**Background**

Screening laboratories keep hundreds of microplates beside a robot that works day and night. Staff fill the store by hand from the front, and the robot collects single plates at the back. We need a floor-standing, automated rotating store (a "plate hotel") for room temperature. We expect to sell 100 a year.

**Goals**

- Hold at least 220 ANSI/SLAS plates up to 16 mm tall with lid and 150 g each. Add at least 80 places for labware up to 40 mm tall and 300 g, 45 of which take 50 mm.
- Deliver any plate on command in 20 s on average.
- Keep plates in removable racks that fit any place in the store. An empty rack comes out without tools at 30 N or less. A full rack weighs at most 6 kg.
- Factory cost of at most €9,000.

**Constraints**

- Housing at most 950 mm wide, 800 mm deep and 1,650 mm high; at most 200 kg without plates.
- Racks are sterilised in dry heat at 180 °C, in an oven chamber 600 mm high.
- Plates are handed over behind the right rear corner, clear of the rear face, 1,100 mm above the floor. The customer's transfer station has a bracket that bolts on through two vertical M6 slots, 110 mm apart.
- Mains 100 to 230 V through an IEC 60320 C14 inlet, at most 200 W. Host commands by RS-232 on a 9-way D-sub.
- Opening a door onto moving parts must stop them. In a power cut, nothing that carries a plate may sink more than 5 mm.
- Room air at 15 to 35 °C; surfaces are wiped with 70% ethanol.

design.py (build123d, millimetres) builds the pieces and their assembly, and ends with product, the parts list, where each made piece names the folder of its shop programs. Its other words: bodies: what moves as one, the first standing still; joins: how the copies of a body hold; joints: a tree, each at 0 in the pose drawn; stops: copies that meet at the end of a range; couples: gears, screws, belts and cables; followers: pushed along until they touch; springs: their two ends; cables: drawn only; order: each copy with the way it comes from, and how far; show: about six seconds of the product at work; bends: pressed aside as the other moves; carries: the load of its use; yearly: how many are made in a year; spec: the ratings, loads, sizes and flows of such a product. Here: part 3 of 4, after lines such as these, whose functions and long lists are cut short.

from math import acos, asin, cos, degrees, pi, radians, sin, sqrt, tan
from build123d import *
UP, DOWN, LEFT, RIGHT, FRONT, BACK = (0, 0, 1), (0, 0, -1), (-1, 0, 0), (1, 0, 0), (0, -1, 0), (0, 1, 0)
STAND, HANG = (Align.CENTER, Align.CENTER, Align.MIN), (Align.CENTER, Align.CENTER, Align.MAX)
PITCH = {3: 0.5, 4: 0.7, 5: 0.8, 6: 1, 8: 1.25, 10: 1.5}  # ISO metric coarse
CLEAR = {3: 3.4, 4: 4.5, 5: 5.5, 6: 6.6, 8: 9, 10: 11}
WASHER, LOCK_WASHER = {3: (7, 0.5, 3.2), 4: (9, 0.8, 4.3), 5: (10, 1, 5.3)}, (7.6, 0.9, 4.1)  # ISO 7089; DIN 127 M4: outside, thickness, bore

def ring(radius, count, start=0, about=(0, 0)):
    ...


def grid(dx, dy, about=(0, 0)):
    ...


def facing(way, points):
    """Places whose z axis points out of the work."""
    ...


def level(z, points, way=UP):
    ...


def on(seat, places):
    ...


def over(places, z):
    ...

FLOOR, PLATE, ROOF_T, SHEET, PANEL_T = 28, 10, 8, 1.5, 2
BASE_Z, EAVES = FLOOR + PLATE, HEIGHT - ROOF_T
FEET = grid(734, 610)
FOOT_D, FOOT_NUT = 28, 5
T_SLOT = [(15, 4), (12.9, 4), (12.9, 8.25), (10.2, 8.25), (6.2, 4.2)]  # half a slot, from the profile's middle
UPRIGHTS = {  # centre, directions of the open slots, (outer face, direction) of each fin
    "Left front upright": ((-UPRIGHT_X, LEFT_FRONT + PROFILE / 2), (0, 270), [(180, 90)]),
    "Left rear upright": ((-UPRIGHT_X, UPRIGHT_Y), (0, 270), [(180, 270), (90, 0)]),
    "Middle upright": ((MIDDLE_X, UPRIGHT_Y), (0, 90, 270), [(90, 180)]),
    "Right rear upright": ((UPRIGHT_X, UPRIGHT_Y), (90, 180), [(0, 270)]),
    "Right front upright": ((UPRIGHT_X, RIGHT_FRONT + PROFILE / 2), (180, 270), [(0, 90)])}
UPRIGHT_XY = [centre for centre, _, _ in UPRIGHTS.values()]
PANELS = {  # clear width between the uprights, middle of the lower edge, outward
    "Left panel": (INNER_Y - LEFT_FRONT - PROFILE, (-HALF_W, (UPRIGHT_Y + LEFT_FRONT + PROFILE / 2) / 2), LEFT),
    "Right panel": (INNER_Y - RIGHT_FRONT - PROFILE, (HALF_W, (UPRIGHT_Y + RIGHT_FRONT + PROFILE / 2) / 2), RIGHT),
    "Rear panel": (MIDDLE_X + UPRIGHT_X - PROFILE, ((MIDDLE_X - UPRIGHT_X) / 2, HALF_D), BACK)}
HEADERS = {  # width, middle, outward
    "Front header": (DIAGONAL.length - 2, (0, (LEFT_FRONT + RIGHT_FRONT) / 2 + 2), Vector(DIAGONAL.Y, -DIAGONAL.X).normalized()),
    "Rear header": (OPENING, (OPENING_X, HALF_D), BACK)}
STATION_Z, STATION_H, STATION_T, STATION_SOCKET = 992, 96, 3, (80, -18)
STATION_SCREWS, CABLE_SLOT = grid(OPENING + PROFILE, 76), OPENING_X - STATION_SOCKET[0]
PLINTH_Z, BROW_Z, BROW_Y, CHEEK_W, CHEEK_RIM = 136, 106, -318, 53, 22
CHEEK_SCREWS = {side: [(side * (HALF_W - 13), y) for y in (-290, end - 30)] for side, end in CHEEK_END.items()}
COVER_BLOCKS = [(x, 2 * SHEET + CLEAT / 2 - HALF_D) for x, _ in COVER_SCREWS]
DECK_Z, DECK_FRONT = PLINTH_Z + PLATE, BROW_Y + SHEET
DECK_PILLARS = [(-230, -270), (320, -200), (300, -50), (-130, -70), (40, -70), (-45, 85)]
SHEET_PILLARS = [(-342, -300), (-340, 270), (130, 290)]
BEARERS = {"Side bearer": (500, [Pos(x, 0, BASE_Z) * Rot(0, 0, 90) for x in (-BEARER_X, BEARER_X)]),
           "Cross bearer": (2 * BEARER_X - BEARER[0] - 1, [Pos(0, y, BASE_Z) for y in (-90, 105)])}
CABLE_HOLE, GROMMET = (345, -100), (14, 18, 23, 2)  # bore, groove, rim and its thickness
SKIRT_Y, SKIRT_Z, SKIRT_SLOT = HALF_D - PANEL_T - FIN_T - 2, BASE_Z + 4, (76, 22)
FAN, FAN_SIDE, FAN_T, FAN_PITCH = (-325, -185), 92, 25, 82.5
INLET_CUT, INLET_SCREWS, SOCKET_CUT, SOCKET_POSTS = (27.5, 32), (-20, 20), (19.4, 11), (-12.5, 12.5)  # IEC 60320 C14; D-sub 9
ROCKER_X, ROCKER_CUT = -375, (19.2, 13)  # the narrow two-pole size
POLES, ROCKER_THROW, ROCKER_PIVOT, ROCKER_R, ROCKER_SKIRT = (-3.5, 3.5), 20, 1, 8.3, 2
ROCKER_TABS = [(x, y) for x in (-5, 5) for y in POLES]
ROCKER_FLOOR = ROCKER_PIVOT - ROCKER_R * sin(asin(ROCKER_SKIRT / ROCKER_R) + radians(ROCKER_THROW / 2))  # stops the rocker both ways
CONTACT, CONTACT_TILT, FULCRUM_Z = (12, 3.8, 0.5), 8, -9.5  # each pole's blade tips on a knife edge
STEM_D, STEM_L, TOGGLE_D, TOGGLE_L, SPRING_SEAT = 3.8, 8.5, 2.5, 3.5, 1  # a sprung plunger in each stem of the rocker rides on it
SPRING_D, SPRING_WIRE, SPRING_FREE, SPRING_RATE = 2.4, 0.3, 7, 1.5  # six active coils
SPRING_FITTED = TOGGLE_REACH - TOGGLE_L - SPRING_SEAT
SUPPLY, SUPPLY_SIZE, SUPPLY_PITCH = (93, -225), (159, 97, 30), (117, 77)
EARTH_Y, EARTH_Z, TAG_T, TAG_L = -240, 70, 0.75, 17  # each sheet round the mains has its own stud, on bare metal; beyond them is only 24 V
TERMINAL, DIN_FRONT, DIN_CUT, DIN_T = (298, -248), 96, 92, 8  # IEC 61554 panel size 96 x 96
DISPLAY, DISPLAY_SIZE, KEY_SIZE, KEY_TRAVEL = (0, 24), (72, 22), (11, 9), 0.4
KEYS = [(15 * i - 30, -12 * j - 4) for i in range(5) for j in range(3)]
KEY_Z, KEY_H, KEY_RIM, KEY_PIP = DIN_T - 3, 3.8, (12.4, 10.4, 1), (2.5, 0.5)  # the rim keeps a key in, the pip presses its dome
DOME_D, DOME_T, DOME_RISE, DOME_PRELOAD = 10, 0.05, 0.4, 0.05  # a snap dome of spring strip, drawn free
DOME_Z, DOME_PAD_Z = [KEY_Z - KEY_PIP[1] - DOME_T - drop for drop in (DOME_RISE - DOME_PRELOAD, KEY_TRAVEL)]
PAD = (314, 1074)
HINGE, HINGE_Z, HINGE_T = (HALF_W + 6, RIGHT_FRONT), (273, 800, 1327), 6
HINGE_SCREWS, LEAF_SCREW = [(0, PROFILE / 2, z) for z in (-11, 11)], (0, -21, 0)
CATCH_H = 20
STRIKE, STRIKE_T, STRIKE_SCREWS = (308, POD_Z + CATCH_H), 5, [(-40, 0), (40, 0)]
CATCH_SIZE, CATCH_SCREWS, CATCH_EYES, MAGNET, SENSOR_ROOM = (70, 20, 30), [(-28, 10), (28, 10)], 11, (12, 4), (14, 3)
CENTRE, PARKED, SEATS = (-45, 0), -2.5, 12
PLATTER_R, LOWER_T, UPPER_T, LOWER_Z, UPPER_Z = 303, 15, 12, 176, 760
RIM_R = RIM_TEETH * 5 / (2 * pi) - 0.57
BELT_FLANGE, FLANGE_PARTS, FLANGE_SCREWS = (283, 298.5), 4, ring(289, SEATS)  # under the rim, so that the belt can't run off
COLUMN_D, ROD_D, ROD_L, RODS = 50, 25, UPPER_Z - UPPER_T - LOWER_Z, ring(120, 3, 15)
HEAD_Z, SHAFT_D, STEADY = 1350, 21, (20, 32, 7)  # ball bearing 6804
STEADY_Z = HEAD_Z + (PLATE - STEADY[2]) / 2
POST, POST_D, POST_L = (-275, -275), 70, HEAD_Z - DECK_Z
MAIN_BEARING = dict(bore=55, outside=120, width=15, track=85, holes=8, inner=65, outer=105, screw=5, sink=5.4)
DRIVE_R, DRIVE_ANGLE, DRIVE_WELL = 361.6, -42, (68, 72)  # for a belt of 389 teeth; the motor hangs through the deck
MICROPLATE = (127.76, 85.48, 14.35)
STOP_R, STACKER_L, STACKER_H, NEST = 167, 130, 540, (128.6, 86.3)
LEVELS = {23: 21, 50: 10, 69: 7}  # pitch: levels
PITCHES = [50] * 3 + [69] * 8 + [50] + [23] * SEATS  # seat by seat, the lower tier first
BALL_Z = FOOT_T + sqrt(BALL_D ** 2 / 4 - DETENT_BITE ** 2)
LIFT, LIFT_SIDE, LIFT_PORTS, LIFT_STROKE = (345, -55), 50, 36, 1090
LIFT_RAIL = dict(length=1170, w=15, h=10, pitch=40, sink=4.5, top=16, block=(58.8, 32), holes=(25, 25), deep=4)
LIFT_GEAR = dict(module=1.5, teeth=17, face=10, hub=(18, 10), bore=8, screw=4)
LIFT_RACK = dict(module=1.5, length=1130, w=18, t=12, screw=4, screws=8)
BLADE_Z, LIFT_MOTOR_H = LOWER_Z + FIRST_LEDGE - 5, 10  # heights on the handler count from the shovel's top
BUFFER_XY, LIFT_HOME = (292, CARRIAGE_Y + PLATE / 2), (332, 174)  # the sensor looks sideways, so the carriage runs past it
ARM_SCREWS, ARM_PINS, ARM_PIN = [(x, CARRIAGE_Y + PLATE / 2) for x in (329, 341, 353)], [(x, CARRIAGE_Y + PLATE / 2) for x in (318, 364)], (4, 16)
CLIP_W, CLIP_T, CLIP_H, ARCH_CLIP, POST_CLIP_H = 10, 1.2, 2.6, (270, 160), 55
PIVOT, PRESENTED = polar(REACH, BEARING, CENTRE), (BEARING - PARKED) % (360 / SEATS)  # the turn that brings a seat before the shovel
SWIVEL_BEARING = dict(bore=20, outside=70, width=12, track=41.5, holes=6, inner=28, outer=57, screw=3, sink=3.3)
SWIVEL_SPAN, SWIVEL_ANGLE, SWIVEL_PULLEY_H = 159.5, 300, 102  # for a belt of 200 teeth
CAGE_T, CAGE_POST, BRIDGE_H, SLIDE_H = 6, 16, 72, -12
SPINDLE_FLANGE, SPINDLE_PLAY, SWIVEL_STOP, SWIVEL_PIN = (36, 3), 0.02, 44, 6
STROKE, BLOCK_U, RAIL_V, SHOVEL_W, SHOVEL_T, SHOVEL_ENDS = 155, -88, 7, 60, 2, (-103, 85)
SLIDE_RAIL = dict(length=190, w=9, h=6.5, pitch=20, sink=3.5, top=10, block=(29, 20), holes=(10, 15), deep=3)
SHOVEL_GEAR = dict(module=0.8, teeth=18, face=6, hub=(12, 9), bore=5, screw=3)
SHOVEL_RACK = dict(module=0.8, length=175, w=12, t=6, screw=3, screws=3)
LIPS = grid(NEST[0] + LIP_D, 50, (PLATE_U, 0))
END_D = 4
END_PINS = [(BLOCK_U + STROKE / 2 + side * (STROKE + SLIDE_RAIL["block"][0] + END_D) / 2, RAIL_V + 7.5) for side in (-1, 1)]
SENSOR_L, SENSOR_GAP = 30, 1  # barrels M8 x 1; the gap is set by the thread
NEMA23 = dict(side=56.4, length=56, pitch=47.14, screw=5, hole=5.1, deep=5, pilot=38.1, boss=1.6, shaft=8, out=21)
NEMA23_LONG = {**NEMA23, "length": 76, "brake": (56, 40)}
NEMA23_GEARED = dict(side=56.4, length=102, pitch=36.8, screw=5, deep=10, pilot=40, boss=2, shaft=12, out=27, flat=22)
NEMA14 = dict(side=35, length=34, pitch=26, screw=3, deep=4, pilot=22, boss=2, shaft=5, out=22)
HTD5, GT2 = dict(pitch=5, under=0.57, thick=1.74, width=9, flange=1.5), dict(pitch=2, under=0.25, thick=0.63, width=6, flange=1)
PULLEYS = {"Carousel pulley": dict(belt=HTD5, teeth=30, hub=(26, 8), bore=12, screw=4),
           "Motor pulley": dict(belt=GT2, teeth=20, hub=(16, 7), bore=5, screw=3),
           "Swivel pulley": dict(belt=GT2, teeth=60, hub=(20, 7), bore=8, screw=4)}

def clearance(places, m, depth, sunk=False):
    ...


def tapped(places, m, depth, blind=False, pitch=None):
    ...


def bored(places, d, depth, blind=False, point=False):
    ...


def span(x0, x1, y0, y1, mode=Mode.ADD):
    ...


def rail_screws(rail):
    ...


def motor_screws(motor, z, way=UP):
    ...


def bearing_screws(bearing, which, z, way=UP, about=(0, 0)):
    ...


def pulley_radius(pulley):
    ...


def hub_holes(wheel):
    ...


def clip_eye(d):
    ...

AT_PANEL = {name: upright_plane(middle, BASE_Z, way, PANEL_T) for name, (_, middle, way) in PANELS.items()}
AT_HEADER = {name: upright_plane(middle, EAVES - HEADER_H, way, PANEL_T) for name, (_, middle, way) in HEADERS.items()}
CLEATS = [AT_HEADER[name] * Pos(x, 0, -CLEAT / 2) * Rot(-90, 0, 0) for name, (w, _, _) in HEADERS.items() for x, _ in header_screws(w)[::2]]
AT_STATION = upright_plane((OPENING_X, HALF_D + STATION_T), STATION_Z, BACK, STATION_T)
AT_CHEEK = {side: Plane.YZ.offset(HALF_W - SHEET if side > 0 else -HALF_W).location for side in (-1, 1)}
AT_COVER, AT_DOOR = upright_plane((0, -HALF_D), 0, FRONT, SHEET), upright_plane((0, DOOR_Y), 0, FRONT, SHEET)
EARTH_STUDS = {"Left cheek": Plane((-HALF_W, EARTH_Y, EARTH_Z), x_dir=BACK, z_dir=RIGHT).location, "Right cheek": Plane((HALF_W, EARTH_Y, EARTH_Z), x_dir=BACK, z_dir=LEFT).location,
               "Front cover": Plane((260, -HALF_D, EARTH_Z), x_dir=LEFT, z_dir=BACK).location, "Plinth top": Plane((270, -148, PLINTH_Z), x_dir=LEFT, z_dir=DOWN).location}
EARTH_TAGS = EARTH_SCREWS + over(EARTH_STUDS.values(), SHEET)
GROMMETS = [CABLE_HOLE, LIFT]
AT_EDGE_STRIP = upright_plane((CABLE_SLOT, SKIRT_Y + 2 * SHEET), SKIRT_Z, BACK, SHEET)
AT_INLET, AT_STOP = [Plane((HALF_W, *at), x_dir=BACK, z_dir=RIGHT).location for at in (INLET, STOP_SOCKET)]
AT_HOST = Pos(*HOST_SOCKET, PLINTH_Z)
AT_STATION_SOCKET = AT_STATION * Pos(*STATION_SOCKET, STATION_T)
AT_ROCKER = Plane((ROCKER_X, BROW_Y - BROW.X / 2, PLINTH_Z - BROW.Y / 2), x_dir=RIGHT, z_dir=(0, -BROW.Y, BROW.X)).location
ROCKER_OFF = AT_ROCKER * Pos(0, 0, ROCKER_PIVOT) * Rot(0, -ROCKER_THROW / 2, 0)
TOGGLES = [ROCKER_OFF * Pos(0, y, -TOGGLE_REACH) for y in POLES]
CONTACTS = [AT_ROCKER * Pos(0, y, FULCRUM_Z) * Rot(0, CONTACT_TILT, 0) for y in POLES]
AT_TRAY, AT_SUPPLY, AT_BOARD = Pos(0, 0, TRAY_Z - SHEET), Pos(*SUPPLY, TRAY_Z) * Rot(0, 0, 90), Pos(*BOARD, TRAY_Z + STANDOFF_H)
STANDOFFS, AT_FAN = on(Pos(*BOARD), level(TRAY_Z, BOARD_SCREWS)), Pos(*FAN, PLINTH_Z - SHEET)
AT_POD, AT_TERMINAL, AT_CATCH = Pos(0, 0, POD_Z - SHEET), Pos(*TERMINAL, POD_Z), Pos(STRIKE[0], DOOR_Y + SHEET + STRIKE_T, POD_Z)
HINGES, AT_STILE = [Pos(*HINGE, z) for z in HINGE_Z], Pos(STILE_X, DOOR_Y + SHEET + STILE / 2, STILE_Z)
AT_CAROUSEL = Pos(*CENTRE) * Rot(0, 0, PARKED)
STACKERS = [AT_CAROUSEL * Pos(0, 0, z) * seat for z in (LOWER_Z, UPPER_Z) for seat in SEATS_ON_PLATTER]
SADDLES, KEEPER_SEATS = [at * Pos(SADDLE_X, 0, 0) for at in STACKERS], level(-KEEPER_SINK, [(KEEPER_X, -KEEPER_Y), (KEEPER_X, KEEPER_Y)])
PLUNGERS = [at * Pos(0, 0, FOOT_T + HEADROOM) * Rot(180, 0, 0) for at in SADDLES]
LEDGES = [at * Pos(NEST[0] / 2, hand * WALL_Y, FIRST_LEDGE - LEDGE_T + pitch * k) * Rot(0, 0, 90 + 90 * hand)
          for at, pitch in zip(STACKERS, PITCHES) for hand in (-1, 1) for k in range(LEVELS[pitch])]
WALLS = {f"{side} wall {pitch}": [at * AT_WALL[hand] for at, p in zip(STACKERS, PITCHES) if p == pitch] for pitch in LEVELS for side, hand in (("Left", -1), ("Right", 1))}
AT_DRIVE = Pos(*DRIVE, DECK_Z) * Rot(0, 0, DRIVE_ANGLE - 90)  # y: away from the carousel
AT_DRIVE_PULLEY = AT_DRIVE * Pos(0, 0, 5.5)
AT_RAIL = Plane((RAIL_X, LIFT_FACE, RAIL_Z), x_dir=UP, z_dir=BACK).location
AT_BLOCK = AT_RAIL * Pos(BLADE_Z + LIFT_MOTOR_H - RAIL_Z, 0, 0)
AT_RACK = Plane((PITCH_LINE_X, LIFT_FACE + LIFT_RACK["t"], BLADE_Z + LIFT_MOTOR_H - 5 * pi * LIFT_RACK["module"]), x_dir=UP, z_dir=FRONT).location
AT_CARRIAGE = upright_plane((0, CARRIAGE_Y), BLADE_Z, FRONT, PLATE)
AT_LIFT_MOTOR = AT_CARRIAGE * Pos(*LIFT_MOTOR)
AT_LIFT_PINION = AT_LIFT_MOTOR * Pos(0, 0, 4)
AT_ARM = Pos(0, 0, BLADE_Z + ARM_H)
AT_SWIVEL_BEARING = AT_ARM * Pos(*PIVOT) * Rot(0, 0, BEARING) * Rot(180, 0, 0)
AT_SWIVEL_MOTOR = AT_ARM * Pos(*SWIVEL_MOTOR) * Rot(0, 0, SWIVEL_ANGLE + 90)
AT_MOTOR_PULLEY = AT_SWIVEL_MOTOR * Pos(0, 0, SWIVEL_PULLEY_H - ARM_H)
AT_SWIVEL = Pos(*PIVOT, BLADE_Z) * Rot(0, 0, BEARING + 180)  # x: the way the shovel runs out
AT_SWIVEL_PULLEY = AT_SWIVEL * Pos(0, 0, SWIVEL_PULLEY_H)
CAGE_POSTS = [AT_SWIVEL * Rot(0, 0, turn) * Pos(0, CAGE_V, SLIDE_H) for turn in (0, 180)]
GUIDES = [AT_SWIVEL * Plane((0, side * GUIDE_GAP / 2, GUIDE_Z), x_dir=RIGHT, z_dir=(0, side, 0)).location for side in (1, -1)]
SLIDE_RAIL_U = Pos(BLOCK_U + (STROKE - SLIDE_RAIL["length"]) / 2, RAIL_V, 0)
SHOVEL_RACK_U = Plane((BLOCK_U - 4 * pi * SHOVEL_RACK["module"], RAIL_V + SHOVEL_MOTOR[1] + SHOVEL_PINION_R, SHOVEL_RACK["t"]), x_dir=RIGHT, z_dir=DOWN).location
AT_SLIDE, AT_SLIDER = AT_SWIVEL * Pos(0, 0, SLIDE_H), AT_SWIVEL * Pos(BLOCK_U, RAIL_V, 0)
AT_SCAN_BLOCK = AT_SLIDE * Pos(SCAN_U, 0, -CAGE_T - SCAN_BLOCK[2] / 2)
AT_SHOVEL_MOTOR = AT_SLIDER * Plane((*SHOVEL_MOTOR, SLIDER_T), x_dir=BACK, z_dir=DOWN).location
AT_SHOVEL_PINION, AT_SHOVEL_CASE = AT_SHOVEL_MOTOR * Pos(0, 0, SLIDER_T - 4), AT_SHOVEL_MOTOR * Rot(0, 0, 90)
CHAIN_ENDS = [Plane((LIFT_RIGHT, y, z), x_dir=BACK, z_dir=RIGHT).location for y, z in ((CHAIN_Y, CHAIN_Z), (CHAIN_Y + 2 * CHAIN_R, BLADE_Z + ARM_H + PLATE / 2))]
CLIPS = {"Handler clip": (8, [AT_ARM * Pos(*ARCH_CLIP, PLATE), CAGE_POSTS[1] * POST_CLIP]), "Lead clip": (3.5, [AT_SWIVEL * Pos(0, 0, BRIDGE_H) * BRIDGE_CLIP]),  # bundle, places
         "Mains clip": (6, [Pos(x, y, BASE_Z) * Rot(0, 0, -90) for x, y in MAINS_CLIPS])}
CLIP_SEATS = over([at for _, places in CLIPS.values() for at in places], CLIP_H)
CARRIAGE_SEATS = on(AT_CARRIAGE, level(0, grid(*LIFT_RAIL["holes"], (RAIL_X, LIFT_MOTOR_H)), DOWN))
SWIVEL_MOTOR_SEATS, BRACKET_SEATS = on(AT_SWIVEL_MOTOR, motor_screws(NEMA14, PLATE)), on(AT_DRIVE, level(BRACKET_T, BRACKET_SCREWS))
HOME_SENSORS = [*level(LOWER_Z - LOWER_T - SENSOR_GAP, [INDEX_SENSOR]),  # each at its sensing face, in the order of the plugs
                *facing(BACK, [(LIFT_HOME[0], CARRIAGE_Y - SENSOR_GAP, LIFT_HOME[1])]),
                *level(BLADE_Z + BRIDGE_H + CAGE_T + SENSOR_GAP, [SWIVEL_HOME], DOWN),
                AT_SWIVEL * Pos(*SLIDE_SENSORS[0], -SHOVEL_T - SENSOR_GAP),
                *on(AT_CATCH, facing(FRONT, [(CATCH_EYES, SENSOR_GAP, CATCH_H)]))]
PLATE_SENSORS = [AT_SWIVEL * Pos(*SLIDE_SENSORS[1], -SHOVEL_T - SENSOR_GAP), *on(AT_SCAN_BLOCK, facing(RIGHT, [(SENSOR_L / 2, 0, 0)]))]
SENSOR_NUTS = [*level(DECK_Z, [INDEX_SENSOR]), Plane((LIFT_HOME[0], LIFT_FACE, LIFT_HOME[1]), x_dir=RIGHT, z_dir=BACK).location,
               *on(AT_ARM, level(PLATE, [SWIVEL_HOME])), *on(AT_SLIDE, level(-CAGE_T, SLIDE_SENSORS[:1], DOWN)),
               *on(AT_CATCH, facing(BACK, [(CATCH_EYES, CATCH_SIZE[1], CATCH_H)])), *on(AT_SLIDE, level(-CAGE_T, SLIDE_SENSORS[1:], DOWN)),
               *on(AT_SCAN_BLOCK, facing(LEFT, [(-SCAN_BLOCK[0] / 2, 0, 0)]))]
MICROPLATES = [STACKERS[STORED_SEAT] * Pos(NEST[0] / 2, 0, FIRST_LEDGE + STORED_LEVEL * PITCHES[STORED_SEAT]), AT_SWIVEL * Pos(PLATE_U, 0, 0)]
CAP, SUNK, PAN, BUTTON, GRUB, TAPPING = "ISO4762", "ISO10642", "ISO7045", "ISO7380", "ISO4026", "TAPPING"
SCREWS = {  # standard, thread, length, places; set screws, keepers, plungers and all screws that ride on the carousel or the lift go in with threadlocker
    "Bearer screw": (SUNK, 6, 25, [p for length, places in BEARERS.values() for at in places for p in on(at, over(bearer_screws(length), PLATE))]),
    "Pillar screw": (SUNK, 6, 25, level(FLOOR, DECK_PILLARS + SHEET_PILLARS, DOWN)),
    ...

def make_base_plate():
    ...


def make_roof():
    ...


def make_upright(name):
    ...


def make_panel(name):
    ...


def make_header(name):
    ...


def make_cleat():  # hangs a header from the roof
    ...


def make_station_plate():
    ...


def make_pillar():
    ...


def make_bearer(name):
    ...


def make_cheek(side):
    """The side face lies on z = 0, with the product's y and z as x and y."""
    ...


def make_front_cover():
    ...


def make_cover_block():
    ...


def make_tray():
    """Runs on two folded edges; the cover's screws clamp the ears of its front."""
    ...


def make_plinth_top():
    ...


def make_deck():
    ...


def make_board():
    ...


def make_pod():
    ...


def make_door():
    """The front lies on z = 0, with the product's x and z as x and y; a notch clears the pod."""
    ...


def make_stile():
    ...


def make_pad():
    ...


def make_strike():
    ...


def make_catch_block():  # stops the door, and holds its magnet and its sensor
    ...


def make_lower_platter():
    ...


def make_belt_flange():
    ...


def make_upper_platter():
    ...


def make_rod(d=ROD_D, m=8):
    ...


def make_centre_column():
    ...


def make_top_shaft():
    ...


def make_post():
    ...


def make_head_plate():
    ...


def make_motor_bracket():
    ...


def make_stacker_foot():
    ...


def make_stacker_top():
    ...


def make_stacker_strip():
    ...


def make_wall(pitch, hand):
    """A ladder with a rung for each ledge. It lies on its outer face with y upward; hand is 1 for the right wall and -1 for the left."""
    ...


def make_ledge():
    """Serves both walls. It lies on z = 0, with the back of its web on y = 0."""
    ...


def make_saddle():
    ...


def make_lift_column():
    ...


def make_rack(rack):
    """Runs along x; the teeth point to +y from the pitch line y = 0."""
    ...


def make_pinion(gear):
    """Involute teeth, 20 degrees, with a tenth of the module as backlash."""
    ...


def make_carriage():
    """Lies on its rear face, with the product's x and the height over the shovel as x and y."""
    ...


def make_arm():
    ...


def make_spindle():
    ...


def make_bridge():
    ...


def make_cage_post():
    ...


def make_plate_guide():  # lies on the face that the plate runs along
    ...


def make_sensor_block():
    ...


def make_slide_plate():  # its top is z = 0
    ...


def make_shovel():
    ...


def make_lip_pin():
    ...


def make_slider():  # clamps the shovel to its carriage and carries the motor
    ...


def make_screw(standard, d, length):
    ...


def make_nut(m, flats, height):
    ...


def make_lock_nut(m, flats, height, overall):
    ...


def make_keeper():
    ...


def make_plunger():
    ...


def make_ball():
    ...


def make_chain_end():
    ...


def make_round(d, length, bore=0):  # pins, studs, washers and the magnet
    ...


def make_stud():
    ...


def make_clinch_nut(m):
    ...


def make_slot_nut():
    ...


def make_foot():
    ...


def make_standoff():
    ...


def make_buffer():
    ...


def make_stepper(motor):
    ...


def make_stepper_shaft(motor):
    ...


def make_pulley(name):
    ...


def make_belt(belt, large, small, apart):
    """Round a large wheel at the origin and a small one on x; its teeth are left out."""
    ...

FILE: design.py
def make_race(bore, outside, width, track, ridge, inner):
    edge, face = (bore / 2, track / 2 - 0.05) if inner else (outside / 2, track / 2 + 0.05)
    with BuildPart() as race:
        with BuildSketch(Plane.XZ):
            Polygon((edge, 0), (face, 0), (face, width / 2 - abs(ridge)), (face + ridge, width / 2), (face, width / 2 + abs(ridge)), (face, width), (edge, width), align=None)
        revolve(axis=Axis.Z)
    return race.part


def make_roller_ring(bearing, inner):
    width = bearing["width"]
    with BuildPart() as race:
        add(make_race(bearing["bore"], bearing["outside"], width, bearing["track"], 3, inner))
        if inner:
            tapped(bearing_screws(bearing, "inner", width), bearing["screw"], width)
        else:
            with Locations(*bearing_screws(bearing, "outer", width)):
                CounterBoreHole(CLEAR[bearing["screw"]] / 2, 0.75 * bearing["screw"] + 1, bearing["sink"])
    return race.part


def rail_section(rail, play):
    with BuildSketch(Plane.YZ) as section:
        span(-rail["w"] / 2 - play, rail["w"] / 2 + play, -play, rail["h"] + play)
        with Locations((-rail["w"] / 2, 0.7 * rail["h"]), (rail["w"] / 2, 0.7 * rail["h"])):  # ball tracks
            Circle(0.14 * rail["h"] - play, mode=Mode.SUBTRACT)
    return section.sketch


def make_rail(rail):
    with BuildPart() as bar:
        extrude(rail_section(rail, 0), rail["length"], dir=RIGHT)
        with Locations(*[at * Pos(0, 0, rail["sink"]) for at in rail_screws(rail)]):
            CounterBoreHole(1.75, 3, rail["sink"])
    return bar.part


def make_rail_block(rail):
    with BuildPart() as block:
        with Locations((0, 0, rail["top"])):
            Box(*rail["block"], 0.78 * rail["top"], align=HANG)
        extrude(rail_section(rail, 0.03), rail["block"][0], both=True, mode=Mode.SUBTRACT)
        tapped(level(rail["top"], grid(*rail["holes"])), 3, rail["deep"])
    return block.part


def make_hinge_leaf(fixed):
    with BuildPart() as leaf:
        with BuildSketch():
            Circle(5.5)
            span(-HINGE_T, 0, *((1, 38) if fixed else (-31, -1)))
        extrude(amount=19 if fixed else 9, both=True)
        if fixed:
            Box(14, 14, 18.2, mode=Mode.SUBTRACT)
            Cylinder(2.5, 20)
        else:
            Cylinder(2.53, 20, mode=Mode.SUBTRACT)
        clearance(facing(RIGHT, HINGE_SCREWS if fixed else [LEAF_SCREW]), 5, HINGE_T, sunk=True)
    return leaf.part


def make_sensor():
    with BuildPart() as sensor:
        Cylinder(4, SENSOR_L, align=HANG)
        Cylinder(2, SENSOR_L + 3, align=HANG)
    return sensor.part


def make_cable_clip(d):
    (x, _, z), r, bend, upper = clip_eye(d), (d + CLIP_T) / 2, 1 + CLIP_T / 2, CLIP_H - CLIP_T / 2
    fall = degrees(asin((z - upper - bend) / (r + bend)))
    knee = x - (r + bend) * cos(radians(fall))
    with BuildPart() as clip:
        with BuildLine(Plane.XZ):
            Line((-CLIP_W / 2, CLIP_T / 2), (x, CLIP_T / 2))
            CenterArc((x, z), r, -90, 270 + fall)
            CenterArc((knee, upper + bend), bend, fall, -90 - fall)
            Line((knee, upper), (-CLIP_W / 2, upper))
        with BuildSketch(Plane.YZ.offset(-CLIP_W / 2)), Locations((0, CLIP_T / 2)):
            Rectangle(CLIP_W, CLIP_T)
        sweep()
        bored([Pos(0, 0, CLIP_H)], 4.4, CLIP_H)
        fillet(clip.edges().filter_by(Axis.Z).group_by(Axis.X)[0], 0.4 * CLIP_W)
    return clip.part


def make_grommet():
    bore, groove, rim, rim_t = GROMMET
    with BuildPart() as grommet:
        with BuildSketch(Plane.XZ) as section:
            span(bore / 2, rim / 2, -SHEET / 2 - rim_t, SHEET / 2 + rim_t)
            span(groove / 2, rim, -SHEET / 2, SHEET / 2, Mode.SUBTRACT)
            fillet(section.vertices().group_by(Axis.X)[-1], 0.4 * rim_t)
            fillet(section.vertices().group_by(Axis.X)[0], 0.2 * rim_t)
        revolve(axis=Axis.Z)
    return grommet.part


def make_edge_strip():
    length, width = SKIRT_SLOT
    with BuildPart() as strip:
        for inside, z, t, mode in ((3, -1, SHEET + 2, Mode.ADD), (0, 0, SHEET, Mode.SUBTRACT)):
            with BuildSketch(Plane.XY.offset(z)):
                SlotOverall(length + 8, width + 8, rotation=90)
                SlotOverall(length - inside, width - inside, rotation=90, mode=Mode.SUBTRACT)
            extrude(amount=t, mode=mode)
        split(bisect_by=Plane.ZX)
    return strip.part


def make_earth_tag():
    with BuildPart() as tag:
        with BuildSketch():
            Circle(4)
            span(0, 10, -2, 2)
            Circle(2.15, mode=Mode.SUBTRACT)
        extrude(amount=TAG_T)
        with Locations((TAG_L - 5, 0, 0)):
            Box(10, 4.3, 4.3, align=STAND)
    return tag.part


def make_supply():
    length, width, height = SUPPLY_SIZE
    with BuildPart() as supply:
        Box(*SUPPLY_SIZE, align=STAND)
        with Locations((length / 2, 0, height)):  # step for the terminals
            Box(34, width, 24, mode=Mode.SUBTRACT)
        with Locations((-8, 0, height)), GridLocations(9, 1, 14, 1):
            Box(3, 70, 2, mode=Mode.SUBTRACT)
        tapped(level(0, grid(*SUPPLY_PITCH), DOWN), 3, 3)
    return supply.part


def make_fan():
    with BuildPart() as fan:
        with BuildSketch():
            RectangleRounded(FAN_SIDE, FAN_SIDE, 4)
            Circle(FAN_SIDE / 2 - 2, mode=Mode.SUBTRACT)
            with Locations(*grid(FAN_PITCH, FAN_PITCH)):
                Circle(2.15, mode=Mode.SUBTRACT)
            Circle(18)
            with PolarLocations(30, 7):
                Rectangle(30, 2)
        extrude(amount=-FAN_T)
    return fan.part


def make_inlet():
    with BuildPart() as inlet:
        with BuildSketch() as rim:
            Polygon((25, -5), (25, 5), (15, 18), (-15, 18), (-25, 5), (-25, -5), (-15, -18), (15, -18), align=None)
            fillet(rim.vertices(), 3)
        extrude(amount=3)
        Box(INLET_CUT[0] - 0.4, INLET_CUT[1] - 0.4, 24, align=HANG)
        with BuildSketch(Plane.XY.offset(3)):
            Polygon((-12.3, -3.3), (12.3, -3.3), (12.3, 8.3), (7.3, 13.3), (-7.3, 13.3), (-12.3, 8.3), align=None)
        extrude(amount=-16.5, mode=Mode.SUBTRACT)
        with Locations((-7, 3, 1), (7, 3, 1), (0, 7, 2)):  # pins, and their tabs behind
            Box(2, 4, 32, align=HANG)
        with BuildSketch(Plane.XY.offset(3)), Locations((0, -10)):  # fuse drawer
            Rectangle(24, 8)
            Rectangle(23, 7, mode=Mode.SUBTRACT)
        extrude(amount=-1.5, mode=Mode.SUBTRACT)
        clearance(level(3, [(x, 0) for x in INLET_SCREWS]), 3, 3, sunk=True)
    return inlet.part


def socket_face(grow):
    with BuildSketch() as face:
        Trapezoid(16.3 + 2 * grow, 7.9 + 2 * grow, 80, rotation=180)
        fillet(face.vertices(), 2 + grow)
    return face.sketch


def make_socket_shell():
    with BuildPart() as shell:
        with BuildSketch():
            RectangleRounded(31, 12.5, 1)
        extrude(amount=0.8)
        extrude(socket_face(0), 6)
        Box(SOCKET_CUT[0] - 0.4, SOCKET_CUT[1] - 0.4, 8, align=HANG)
        extrude(socket_face(-0.5), 6, mode=Mode.SUBTRACT)
        with Locations(*[(x, 0, 0.8) for x in SOCKET_POSTS]):  # jack posts
            add(make_nut(2.8, 5, 5))
            Cylinder(1.5, 8.8, align=HANG)
    return shell.part


def make_socket_insert():
    with BuildPart() as insert:
        extrude(socket_face(-0.5), 6.2)
        bored(level(6.2, [(1.385 * k, 1.42 * (-1) ** k) for k in range(-4, 5)]), 1.2, 4)
    return insert.part


def make_stop_socket():  # M12, for the switch on the robot cell's door
    with BuildPart() as socket:
        Cylinder(10, 3, align=STAND)
        Cylinder(8, 14, align=HANG)
        with Locations((0, 0, 3)):
            Cylinder(6, 9, align=HANG, mode=Mode.SUBTRACT)
        with Locations((0, 0, -6)):
            Cylinder(4.2, 8, align=STAND)
        bored(level(2, ring(2.5, 4, 45)), 1, 6)
    return socket.part


def snap_body(length, width, depth):
    """The body of a panel unit, with a wedge at each end that catches behind the sheet."""
    with BuildPart() as body:
        Box(length - 0.3, width - 0.3, depth, align=HANG)
        with BuildSketch(Plane.XZ):
            Polygon((length / 2 - 0.2, -SHEET), (length / 2 - 0.2, -8), (length / 2 + 0.5, -SHEET), align=None)
            mirror(about=Plane.YZ)
        extrude(amount=width / 5, both=True)
    return body.part


def make_switch_housing():
    end, slope, floor = CONTACT[0] / 2 + 0.2, tan(radians(CONTACT_TILT)), FULCRUM_Z - 1.5
    with BuildPart() as housing:
        Box(21, 15, 2, align=STAND)
        fillet(housing.edges().filter_by(Axis.Z), 1)
        add(snap_body(*ROCKER_CUT, 12.5))
        with Locations((0, 0, ROCKER_FLOOR)):
            Box(16.9, 11.2, 7, align=STAND, mode=Mode.SUBTRACT)
        with BuildSketch(*[Plane.XZ.offset(y) for y in POLES]):  # a chamber for each pole: the fixed contact at -x, the knife edge, the blade's rest
            Polygon((0, FULCRUM_Z), (1, floor), (4, floor), (4, FULCRUM_Z - 4 * slope), (end, FULCRUM_Z - end * slope), (end, 0), (0, 0), align=None)
            mirror(about=Plane.YZ)
        extrude(amount=CONTACT[1] / 2 + 0.2, both=True, mode=Mode.SUBTRACT)
        with Locations(*[(x, y, -12.5) for x, y in ROCKER_TABS]):
            Box(0.8, 4.8, 7.5, align=HANG)
        with Locations((0, 0, ROCKER_PIVOT)):
            Cylinder(0.65, 12.2, rotation=(90, 0, 0), mode=Mode.SUBTRACT)
    return housing.part


def make_switch_rocker():
    with BuildPart() as rocker:
        with BuildSketch(Plane.XZ):
            Circle(ROCKER_R)
            Polygon((0, 1.5), (-ROCKER_R, 3), (-ROCKER_R, -ROCKER_SKIRT), (ROCKER_R, -ROCKER_SKIRT), (ROCKER_R, 3), align=None, mode=Mode.INTERSECT)
        extrude(amount=5.5, both=True)
        Cylinder(0.6, 12.1, rotation=(90, 0, 0))
        with Locations(*[(0, y, -SPRING_SEAT) for y in POLES]):
            Cylinder(STEM_D / 2, STEM_L - SPRING_SEAT, align=HANG)
            Cylinder(TOGGLE_D / 2 + 0.05, STEM_L, align=HANG, mode=Mode.SUBTRACT)
    return rocker.part


def make_switch_plunger():
    with BuildPart() as plunger:
        with BuildSketch(Plane.XZ):
            Circle(TOGGLE_D / 2)
            span(0, TOGGLE_D / 2, 0, TOGGLE_L)
            split(bisect_by=Plane.YZ)
        revolve(axis=Axis.Z)
    return plunger.part


def make_terminal():
    with BuildPart() as terminal:
        with BuildSketch():
            RectangleRounded(DIN_FRONT, DIN_FRONT, 4)
        extrude(amount=DIN_T)
        chamfer(terminal.edges().group_by(Axis.Z)[-1], 1.5)
        add(snap_body(DIN_CUT, DIN_CUT, 25))
        with Locations((*DISPLAY, DIN_T)):
            Box(*DISPLAY_SIZE, 2, align=HANG, mode=Mode.SUBTRACT)
        with Locations(*[(x, y, DIN_T) for x, y in KEYS[1:]]):
            Box(*KEY_SIZE, 0.8, align=STAND)
        with Locations((*KEYS[0], KEY_Z + KEY_RIM[2])):
            Box(KEY_SIZE[0] + 0.1, KEY_SIZE[1] + 0.1, KEY_H, align=STAND, mode=Mode.SUBTRACT)
            Box(KEY_RIM[0] + 0.2, KEY_RIM[1] + 0.2, KEY_RIM[2] + KEY_TRAVEL + 0.2, align=HANG, mode=Mode.SUBTRACT)
        for d, z in ((DOME_D + 0.2, DOME_Z), (DOME_D - 1, DOME_PAD_Z)):  # the dome stands on a ring contact, and snaps down onto the pad inside it
            with Locations((*KEYS[0], z)):
                Cylinder(d / 2, KEY_Z - z, align=STAND, mode=Mode.SUBTRACT)
    return terminal.part


def make_key():
    with BuildPart() as key:
        Box(*KEY_SIZE, KEY_H, align=STAND)
        Box(*KEY_RIM, align=STAND)
        Cylinder(KEY_PIP[0] / 2, KEY_PIP[1], align=HANG)
    return key.part


def make_key_dome():
    with BuildPart() as dome:
        with BuildSketch(Plane.XZ):
            with BuildLine():
                under, top = [TangentArc((0, DOME_RISE + z), (DOME_D / 2, z), tangent=(1, 0)) for z in (0, DOME_T)]
                Line(under @ 0, top @ 0)
                Line(under @ 1, top @ 1)
            make_face()
        revolve(axis=Axis.Z)
    return dome.part


def make_block(size, height):  # the terminal's display and the switch's blades
    with BuildPart() as block:
        Box(*size, height, align=STAND)
    return block.part


def make_microplate():  # ANSI/SLAS 1 to 4, 96 wells
    with BuildPart() as plate:
        with BuildSketch():
            RectangleRounded(*MICROPLATE[:2], 3.18)
        extrude(amount=2.41)
        Box(123.5, 81.3, MICROPLATE[2], align=STAND)
        Box(124.5, 82.3, 1.2, align=STAND, mode=Mode.SUBTRACT)
        with Locations((0, 0, MICROPLATE[2])), GridLocations(9, 9, 12, 8):
            Hole(3.4, 10.9)
    return plate.part


def screws(name):
    screw = make_screw(*SCREWS[name][:3])
    return [at * screw for at in SCREWS[name][3]]


def each(places, piece):
    return [at * piece for at in places]


if __name__ == "__main__":
    assembly = Compound(children=[
        Pos(0, 0, FLOOR) * make_base_plate(),  # Base plate-1
        *each(level(0, FEET), make_foot()),  # Foot
        *each(level(FLOOR - FOOT_NUT, FEET), make_nut(10, 16, FOOT_NUT)),  # Foot nut
        *each(level(BASE_Z, DECK_PILLARS + SHEET_PILLARS), make_pillar()),  # Pillar
        *each(BEARERS["Side bearer"][1], make_bearer("Side bearer")),  # Side bearer
        *each(BEARERS["Cross bearer"][1], make_bearer("Cross bearer")),  # Cross bearer
        AT_CHEEK[-1] * make_cheek(-1),  # Left cheek-1
        AT_CHEEK[1] * make_cheek(1),  # Right cheek-1
        *each(level(BASE_Z + SHEET, CHEEK_SCREWS[-1] + CHEEK_SCREWS[1]), make_clinch_nut(4)),  # Cheek nut
        AT_COVER * make_front_cover(),  # Front cover-1
        *each([Pos(x, y, BASE_Z) for x, y in COVER_BLOCKS], make_cover_block()),  # Cover block
        Pos(0, 0, PLINTH_Z - SHEET) * make_plinth_top(),  # Plinth top-1
        Pos(0, 0, PLINTH_Z) * make_deck(),  # Deck-1
        Pos(*UPRIGHT_XY[0], BASE_Z) * make_upright("Left front upright"),  # Left front upright-1
        Pos(*UPRIGHT_XY[1], BASE_Z) * make_upright("Left rear upright"),  # Left rear upright-1
        Pos(*UPRIGHT_XY[2], BASE_Z) * make_upright("Middle upright"),  # Middle upright-1
        Pos(*UPRIGHT_XY[3], BASE_Z) * make_upright("Right rear upright"),  # Right rear upright-1
        Pos(*UPRIGHT_XY[4], BASE_Z) * make_upright("Right front upright"),  # Right front upright-1
        Pos(0, 0, EAVES) * make_roof(),  # Roof-1
        *each(CLEATS, make_cleat()),  # Cleat
        AT_HEADER["Front header"] * make_header("Front header"),  # Front header-1
        AT_HEADER["Rear header"] * make_header("Rear header"),  # Rear header-1

        AT_PANEL["Left panel"] * make_panel("Left panel"),  # Left panel-1
        AT_PANEL["Right panel"] * make_panel("Right panel"),  # Right panel-1
        AT_PANEL["Rear panel"] * make_panel("Rear panel"),  # Rear panel-1
        AT_STATION * make_station_plate(),  # Station plate-1
        *each([AT_STATION * Pos(x, y, T_SLOT[1][0] - T_SLOT[0][0]) for x, y in STATION_SCREWS], make_slot_nut()),  # Slot nut
        AT_POD * make_pod(),  # Pod-1
        AT_TERMINAL * make_terminal(),  # Terminal-1
        AT_TERMINAL * Pos(*DISPLAY, DIN_T - 2) * make_block(DISPLAY_SIZE, 1.5),  # Display-1
        AT_TERMINAL * Pos(*KEYS[0], KEY_Z) * make_key(),  # Terminal key-1
        AT_TERMINAL * Pos(*KEYS[0], DOME_Z) * make_key_dome(),  # Key dome-1
        AT_CATCH * make_catch_block(),  # Catch block-1
        AT_CATCH * Pos(-CATCH_EYES, 0, CATCH_H) * Rot(-90, 0, 0) * make_round(*MAGNET),  # Magnet-1
        AT_DOOR * make_door(),  # Door-1
        AT_STILE * make_stile(),  # Door stile-1
        AT_DOOR * Pos(*PAD, SHEET) * make_pad(),  # Pad-1
        AT_DOOR * Pos(*STRIKE, -STRIKE_T) * make_strike(),  # Strike-1
        *each(HINGES, make_hinge_leaf(True)),  # Hinge
        *each(HINGES, make_hinge_leaf(False)),  # Hinge leaf
        *each([at * Pos(0, 0, -HINGE_T - SHEET) * Rot(180, 0, 0) for at in SCREWS["Leaf screw"][3]], make_clinch_nut(5)),  # Door nut
        AT_TRAY * make_tray(),  # Tray-1
        AT_SUPPLY * make_supply(),  # Power supply-1
        AT_BOARD * make_board(),  # Controller board-1
        *each(STANDOFFS, make_standoff()),  # Standoff
        *each(over(STANDOFFS, -SHEET - 2.4), make_nut(3, 5.5, 2.4)),  # Standoff nut
        *each(EARTH_TAGS, make_earth_tag()),  # Earth tag
        *each(EARTH_STUDS.values(), make_round(4, 10)),  # Earth stud
        *each(over(EARTH_TAGS, TAG_T), make_round(*LOCK_WASHER)),  # Earth washer
        *each(over(EARTH_STUDS.values(), SHEET + TAG_T + LOCK_WASHER[1]), make_nut(4, 7, 3.2)),  # Earth nut
        *each(level(PLINTH_Z - SHEET / 2, GROMMETS), make_grommet()),  # Grommet
        AT_EDGE_STRIP * make_edge_strip(),  # Edge strip-1
        AT_FAN * make_fan(),  # Fan-1
        AT_INLET * make_inlet(),  # Mains inlet-1
        *each(on(AT_INLET, level(-SHEET, [(x, 0) for x in INLET_SCREWS], DOWN)), make_lock_nut(3, 5.5, 2.4, 4)),  # Inlet nut
        *each([AT_HOST, AT_STATION_SOCKET], make_socket_shell()),  # Serial socket
        *each([AT_HOST, AT_STATION_SOCKET], make_socket_insert()),  # Socket insert
        *each([at * Pos(x, 0, -t) * Rot(180, 0, 30) for at, t in ((AT_HOST, SHEET), (AT_STATION_SOCKET, STATION_T)) for x in SOCKET_POSTS], make_nut(3, 5.5, 2.4)),  # Socket nut
        AT_STOP * make_stop_socket(),  # Stop socket-1
        AT_STOP * Pos(0, 0, -SHEET) * Rot(180, 0, 0) * make_nut(16, 20, 3),  # Stop socket nut-1
        AT_ROCKER * make_switch_housing(),  # Mains switch-1
        ROCKER_OFF * make_switch_rocker(),  # Rocker-1
        *each(TOGGLES, make_switch_plunger()),  # Rocker plunger
        *each(over(TOGGLES, TOGGLE_L), make_round(SPRING_D, SPRING_FITTED, SPRING_D - 2 * SPRING_WIRE)),  # Rocker spring
        *each(CONTACTS, make_block(CONTACT[:2], CONTACT[2])),  # Contact blade
        Pos(*POST, DECK_Z) * make_post(),  # Post-1
        Pos(0, 0, HEAD_Z) * make_head_plate(),  # Head plate-1
        Pos(*CENTRE, DECK_Z) * make_roller_ring(MAIN_BEARING, False),  # Main bearing outer ring-1
        AT_CAROUSEL * Pos(0, 0, DECK_Z) * make_roller_ring(MAIN_BEARING, True),  # Main bearing inner ring-1
        Pos(*CENTRE, STEADY_Z) * make_race(*STEADY, 23.9, -0.8, False),  # Top bearing outer ring-1
        Pos(*CENTRE, STEADY_Z) * make_race(*STEADY, 23.9, -0.8, True),  # Top bearing inner ring-1
        AT_CAROUSEL * Pos(0, 0, LOWER_Z - LOWER_T) * make_lower_platter(),  # Lower platter-1
        *each([AT_CAROUSEL * Pos(0, 0, LOWER_Z - LOWER_T - SHEET) * Rot(0, 0, 360 * k / FLANGE_PARTS) for k in range(FLANGE_PARTS)], make_belt_flange()),  # Belt flange
        AT_CAROUSEL * Pos(0, 0, UPPER_Z - UPPER_T) * make_upper_platter(),  # Upper platter-1
        AT_CAROUSEL * Pos(0, 0, LOWER_Z) * make_centre_column(),  # Centre column-1
        *each(on(AT_CAROUSEL, level(LOWER_Z, RODS)), make_rod()),  # Rod
        AT_CAROUSEL * Pos(0, 0, UPPER_Z + 24) * make_stud(),  # Stud-1
        AT_CAROUSEL * Pos(0, 0, UPPER_Z) * make_top_shaft(),  # Top shaft-1
        *each(SADDLES, make_saddle()),  # Saddle
        *each(PLUNGERS, make_plunger()),  # Plunger
        *each(over(SADDLES, BALL_Z), make_ball()),  # Plunger ball
        *each([p for at in STACKERS for p in on(at, KEEPER_SEATS)], make_keeper()),  # Keeper
        *each(STACKERS, make_stacker_foot()),  # Stacker foot
        *each([at * Pos(0, 0, STACKER_H - SHEET) for at in STACKERS], make_stacker_top()),  # Stacker top
        *each([at * Plane.YZ.offset(-SHEET).location for at in STACKERS], make_stacker_strip()),  # Stacker strip
        *each(WALLS["Left wall 23"], make_wall(23, -1)),  # Left wall 23
        *each(WALLS["Right wall 23"], make_wall(23, 1)),  # Right wall 23
        *each(WALLS["Left wall 50"], make_wall(50, -1)),  # Left wall 50
        *each(WALLS["Right wall 50"], make_wall(50, 1)),  # Right wall 50
        *each(WALLS["Left wall 69"], make_wall(69, -1)),  # Left wall 69
        *each(WALLS["Right wall 69"], make_wall(69, 1)),  # Right wall 69
        *each(LEDGES, make_ledge()),  # Ledge
        *each(MICROPLATES, make_microplate()),  # Microplate
        AT_DRIVE * make_motor_bracket(),  # Motor bracket-1
        *each(BRACKET_SEATS, make_round(*WASHER[5])),  # Bracket washer
        AT_DRIVE * make_stepper(NEMA23_GEARED),  # Carousel motor-1
        AT_DRIVE * make_stepper_shaft(NEMA23_GEARED),  # Carousel motor shaft-1
        AT_DRIVE_PULLEY * make_pulley("Carousel pulley"),  # Carousel pulley-1
        Pos(*CENTRE, LOWER_Z - LOWER_T + 1) * Rot(0, 0, DRIVE_ANGLE) * make_belt(HTD5, RIM_R, pulley_radius(PULLEYS["Carousel pulley"]), DRIVE_R),  # Carousel belt-1
        Pos(*LIFT, DECK_Z) * make_lift_column(),  # Lift column-1
        AT_RAIL * make_rail(LIFT_RAIL),  # Lift rail-1
        AT_BLOCK * make_rail_block(LIFT_RAIL),  # Lift block-1
        AT_RACK * make_rack(LIFT_RACK),  # Lift rack-1
        *each(level(DECK_Z, [BUFFER_XY]) + level(HEAD_Z, [BUFFER_XY], DOWN), make_buffer()),  # Buffer
        *each(CHAIN_ENDS, make_chain_end()),  # Chain end
        *each(CLIPS["Handler clip"][1], make_cable_clip(CLIPS["Handler clip"][0])),  # Handler clip
        *each(CLIPS["Lead clip"][1], make_cable_clip(CLIPS["Lead clip"][0])),  # Lead clip
        *each(CLIPS["Mains clip"][1], make_cable_clip(CLIPS["Mains clip"][0])),  # Mains clip
        *each(CLIP_SEATS, make_round(*WASHER[4])),  # Clip washer
        *each(CARRIAGE_SEATS + SWIVEL_MOTOR_SEATS, make_round(*WASHER[3])),  # Handler washer
        AT_CARRIAGE * make_carriage(),  # Carriage-1
        AT_LIFT_MOTOR * make_stepper(NEMA23_LONG),  # Lift motor-1
        AT_LIFT_MOTOR * make_stepper_shaft(NEMA23),  # Lift motor shaft-1
        AT_LIFT_PINION * make_pinion(LIFT_GEAR),  # Lift pinion-1
        AT_ARM * make_arm(),  # Arm-1
        *each(on(AT_ARM, level(-ARM_PIN[1] / 2, ARM_PINS)), make_round(*ARM_PIN)),  # Arm pin
        AT_SWIVEL_BEARING * make_roller_ring(SWIVEL_BEARING, False),  # Swivel bearing outer ring-1
        AT_SWIVEL_BEARING * make_roller_ring(SWIVEL_BEARING, True),  # Swivel bearing inner ring-1
        AT_SWIVEL_MOTOR * make_stepper(NEMA14),  # Swivel motor-1
        AT_SWIVEL_MOTOR * make_stepper_shaft(NEMA14),  # Swivel motor shaft-1
        AT_MOTOR_PULLEY * make_pulley("Motor pulley"),  # Motor pulley-1
        AT_SWIVEL_PULLEY * make_pulley("Swivel pulley"),  # Swivel pulley-1
        Pos(*PIVOT, BLADE_Z + SWIVEL_PULLEY_H + 8.4) * Rot(0, 0, SWIVEL_ANGLE) * make_belt(GT2, pulley_radius(PULLEYS["Swivel pulley"]), pulley_radius(PULLEYS["Motor pulley"]), SWIVEL_SPAN),  # Swivel belt-1
        AT_SWIVEL * Pos(0, 0, BRIDGE_H + CAGE_T) * make_spindle(),  # Spindle-1
        AT_SWIVEL * Pos(0, 0, BRIDGE_H) * make_bridge(),  # Bridge-1
        AT_SWIVEL * Pos(0, -SWIVEL_STOP, BRIDGE_H) * make_round(SWIVEL_PIN, 28),  # Swivel pin-1
        *each(CAGE_POSTS, make_cage_post()),  # Cage post
        *each(GUIDES, make_plate_guide()),  # Plate guide
        AT_SLIDE * make_slide_plate(),  # Slide plate-1
        AT_SCAN_BLOCK * make_sensor_block(),  # Sensor block-1
        *each(on(AT_SLIDE, level(-CAGE_T, END_PINS)), make_round(END_D, 14)),  # End pin
        AT_SLIDE * SLIDE_RAIL_U * make_rail(SLIDE_RAIL),  # Slide rail-1
        AT_SLIDE * Pos(BLOCK_U, RAIL_V, 0) * make_rail_block(SLIDE_RAIL),  # Slide block-1
        AT_SLIDE * SHOVEL_RACK_U * make_rack(SHOVEL_RACK),  # Shovel rack-1
        AT_SWIVEL * Pos(0, 0, -SHOVEL_T) * make_shovel(),  # Shovel-1
        *each(on(AT_SWIVEL, level(0, LIPS)), make_lip_pin()),  # Lip pin
        AT_SLIDER * make_slider(),  # Slider-1
        AT_SHOVEL_CASE * make_stepper(NEMA14),  # Shovel motor-1
        AT_SHOVEL_MOTOR * make_stepper_shaft(NEMA14),  # Shovel motor shaft-1
        AT_SHOVEL_PINION * make_pinion(SHOVEL_GEAR),  # Shovel pinion-1
        *each(HOME_SENSORS, make_sensor()),  # Proximity sensor
        *each(PLATE_SENSORS, make_sensor()),  # Plate sensor
        *each(SENSOR_NUTS, make_nut(8, 13, 4)),  # Sensor nut
        *screws("Bearer screw"),  # Bearer screw
        *screws("Pillar screw"),  # Pillar screw
        *screws("Deck screw"),  # Deck screw
        *screws("Plinth screw"),  # Plinth screw
        *screws("Cheek screw"),  # Cheek screw
        *screws("Cover block screw"),  # Cover block screw
        *screws("Cover screw"),  # Cover screw
        *screws("Supply screw"),  # Supply screw
        *screws("Board screw"),  # Board screw
        *screws("Earth screw"),  # Earth screw
        *screws("Fan screw"),  # Fan screw
        *screws("Inlet screw"),  # Inlet screw
        *screws("Upright screw"),  # Upright screw
        *screws("Roof screw"),  # Roof screw
        *screws("Cleat screw"),  # Cleat screw
        *screws("Header screw"),  # Header screw
        *screws("Panel screw"),  # Panel screw
        *screws("Station screw"),  # Station screw
        *screws("Pod screw"),  # Pod screw
        *screws("Catch screw"),  # Catch screw
        *screws("Strike screw"),  # Strike screw
        *screws("Stile screw"),  # Stile screw
        *screws("Pad screw"),  # Pad screw
        *screws("Hinge screw"),  # Hinge screw
        *screws("Leaf screw"),  # Leaf screw
        *screws("Post screw"),  # Post screw
        *screws("Column foot screw"),  # Column foot screw
        *screws("Column head screw"),  # Column head screw
        *screws("Main bearing screw"),  # Main bearing screw
        *screws("Platter screw"),  # Platter screw
        *screws("Centre screw"),  # Centre screw
        *screws("Lower rod screw"),  # Lower rod screw
        *screws("Upper rod screw"),  # Upper rod screw
        *screws("Saddle screw"),  # Saddle screw
        *screws("Flange screw"),  # Flange screw
        *screws("Bracket screw"),  # Bracket screw
        *screws("Carousel motor screw"),  # Carousel motor screw
        *screws("Lift rail screw"),  # Lift rail screw
        *screws("Lift rack screw"),  # Lift rack screw
        *screws("Chain screw"),  # Chain screw
        *screws("Clip screw"),  # Clip screw
        *screws("Carriage screw"),  # Carriage screw
        *screws("Lift motor screw"),  # Lift motor screw
        *screws("Arm screw"),  # Arm screw
        *screws("Swivel motor screw"),  # Swivel motor screw
        *screws("Swivel bearing screw"),  # Swivel bearing screw
        *screws("Spindle screw"),  # Spindle screw
        *screws("Bridge screw"),  # Bridge screw
        *screws("Guide screw"),  # Guide screw
        *screws("Sensor block screw"),  # Sensor block screw
        *screws("Slide plate screw"),  # Slide plate screw
        *screws("Slide rail screw"),  # Slide rail screw
        *screws("Shovel rack screw"),  # Shovel rack screw
        *screws("Slider screw"),  # Slider screw
        *screws("Shovel motor screw"),  # Shovel motor screw
        *screws("Set screw M4"),  # Set screw M4
        *screws("Set screw M3"),  # Set screw M3
    ])


# The product

def copies(name, *numbers):
    """Names of copies: these numbers, or every screw of that name."""
    return [f"{name}-{n}" for n in numbers or range(1, len(SCREWS[name][3]) + 1)]


def first(*names):
    return [f"{name}-1" for name in names]


def every(name, count):
    return copies(name, *range(1, count + 1))


def stacker(k):
    wall = f"wall {PITCHES[k]}-{PITCHES[:k + 1].count(PITCHES[k])}"
    return [f"Stacker foot-{k + 1}", f"Left {wall}", f"Right {wall}", f"Stacker strip-{k + 1}", f"Stacker top-{k + 1}"]


def ledges(k):
    """Those of a stacker's left wall, and of its right."""
    before, count = 2 * sum(LEVELS[pitch] for pitch in PITCHES[:k]), LEVELS[PITCHES[k]]
    return [copies("Ledge", *range(start + 1, start + count + 1)) for start in (before, before + count)]


def whole_stacker(k):
    return sum(ledges(k), stacker(k))


def spot(at, *offset):
    return [round(v, 3) for v in (at * Pos(*offset or (0, 0, 0))).position]


def way(at, direction=UP):
    return [round(v, 5) for v in (at * Pos(*direction)).position - at.position]


def threads(places, d, length, male=False, pitch=None):
    return [{"male": male, "d": d, "pitch": pitch or PITCH[d], "from": spot(at), "to": spot(at, 0, 0, -length)} for at in places]


def unit(name, material, grams, finish=None, threads=(), **more):
    return {"bought": name, "material": material, "grams": grams, "finish": finish or material, "threads": list(threads), **more}


def stepper(name, motor, grams, rating):
    case = unit(rating, ALUMINIUM, grams, "black paint", [] if "hole" in motor else threads(motor_screws(motor, 0), motor["screw"], motor["deep"]))
    return {name: case, f"{name} shaft": unit(rating, STAINLESS, motor["shaft"] ** 2 // 4)}


def roller_bearing(name, bearing, grams):
    sold = f"crossed roller ring {bearing['bore']} x {bearing['outside']} x {bearing['width']} with bolt holes"
    bolts = threads(bearing_screws(bearing, "inner", bearing["width"]), bearing["screw"], bearing["width"])
    return {f"{name} outer ring": unit(sold, RACES, 0.6 * grams), f"{name} inner ring": unit(sold, RACES, 0.4 * grams, threads=bolts)}


def guide(name, rail, grams):
    sold, bolts = f"linear guide: profile rail {rail['w']} x {rail['length']} with ball bearing carriage", threads(level(rail["top"], grid(*rail["holes"])), 3, rail["deep"])
    return {f"{name} rail": unit(sold, "stainless steel 420", grams[0]), f"{name} block": unit(sold, "stainless steel 420", grams[1], threads=bolts)}


def pulley(name, grams):
    wheel = PULLEYS[name]
    sold = f"toothed pulley, pitch {wheel['belt']['pitch']}, {wheel['teeth']} teeth, bore {wheel['bore']}"
    return {name: unit(sold, ALUMINIUM, grams, threads=threads(hub_holes(wheel), wheel["screw"], (wheel["hub"][0] - wheel["bore"]) / 2))}


ALUMINIUM, EXTRUDED, STAINLESS, RACES = "aluminium 6061-T6", "aluminium 6063-T6", "stainless steel 304", "bearing steel 100Cr6"
WHITE, SATIN = "#f1efe8 paint", "anodised aluminium"
MADE = [  # material, finish, pieces
    (ALUMINIUM, WHITE, ["Base plate", "Roof"]),
    (ALUMINIUM, SATIN, ["Deck", "Head plate", "Lower platter", "Upper platter", "Centre column", "Rod", "Pillar", "Cleat", "Cover block",
                        "Catch block", "Carriage", "Arm", "Bridge", "Cage post", "Slide plate", "Slider", "Sensor block", "Saddle", *BEARERS]),
    (EXTRUDED, SATIN, [*UPRIGHTS, "Post", "Lift column", "Door stile"]),
    ("steel DC01", WHITE, [*PANELS, *HEADERS, "Left cheek", "Right cheek", "Front cover", "Plinth top", "Pod", "Door"]),
    ("steel DC01", "zinc steel", ["Station plate", "Strike", "Motor bracket", "Tray"]),
    (STAINLESS, "stainless steel", [*WALLS, "Stacker foot", "Stacker top", "Stacker strip", "Ledge", "Belt flange", "Plate guide", "Shovel", "Lip pin", "Spindle", "Top shaft"]),
    ("steel C45", "zinc steel", ["Lift rack", "Shovel rack", "Lift pinion", "Shovel pinion"]),
    ("ABS", "#c4c3c4 plastic", ["Pad"]),
    ("FR4", "green plastic", ["Controller board"])]
STANDARD = {"Stud": "ROD M10x60", "Earth stud": "STUD M4x10", "Earth nut": "ISO4032 M4",
            "Foot nut": "ISO4035 M10", "Sensor nut": "ISO4035 M8x1", "Inlet nut": "ISO10511 M3", "Socket nut": "ISO4032 M3", "Cheek nut": "CLINCH M4",
            "Door nut": "CLINCH M5", "Bracket washer": "ISO7089 M5", "Magnet": "MAGNET 12x4", "Top bearing outer ring": "BEARING 6804",
            "Top bearing inner ring": "BEARING 6804", "Swivel pin": "ISO2338 6x28", "End pin": "ISO2338 4x14",
            "Arm pin": "ISO2338 4x16", "Standoff nut": "ISO4032 M3", "Clip washer": "ISO7089 M4", "Handler washer": "ISO7089 M3",
            **{name: f"{standard} {'M' * (standard != TAPPING)}{d}x{length}" for name, (standard, d, length, _) in SCREWS.items()}}
NOT_STAINLESS = {"Magnet": "nickel", "Top bearing outer ring": RACES, "Top bearing inner ring": RACES}
SWITCH = f"two-pole lit mains rocker 250 V 6 A, 32 N mm, springs {SPRING_RATE} N/mm, free length {SPRING_FREE}"
TERMINAL_UNIT, SOCKET, DOOR_HINGE = "keypad terminal with display, 96 x 96, 5 V 0.5 W, snap dome keys 2.8 N", "D-sub socket, 9 ways", "surface hinge 69 x 38, opens 180"
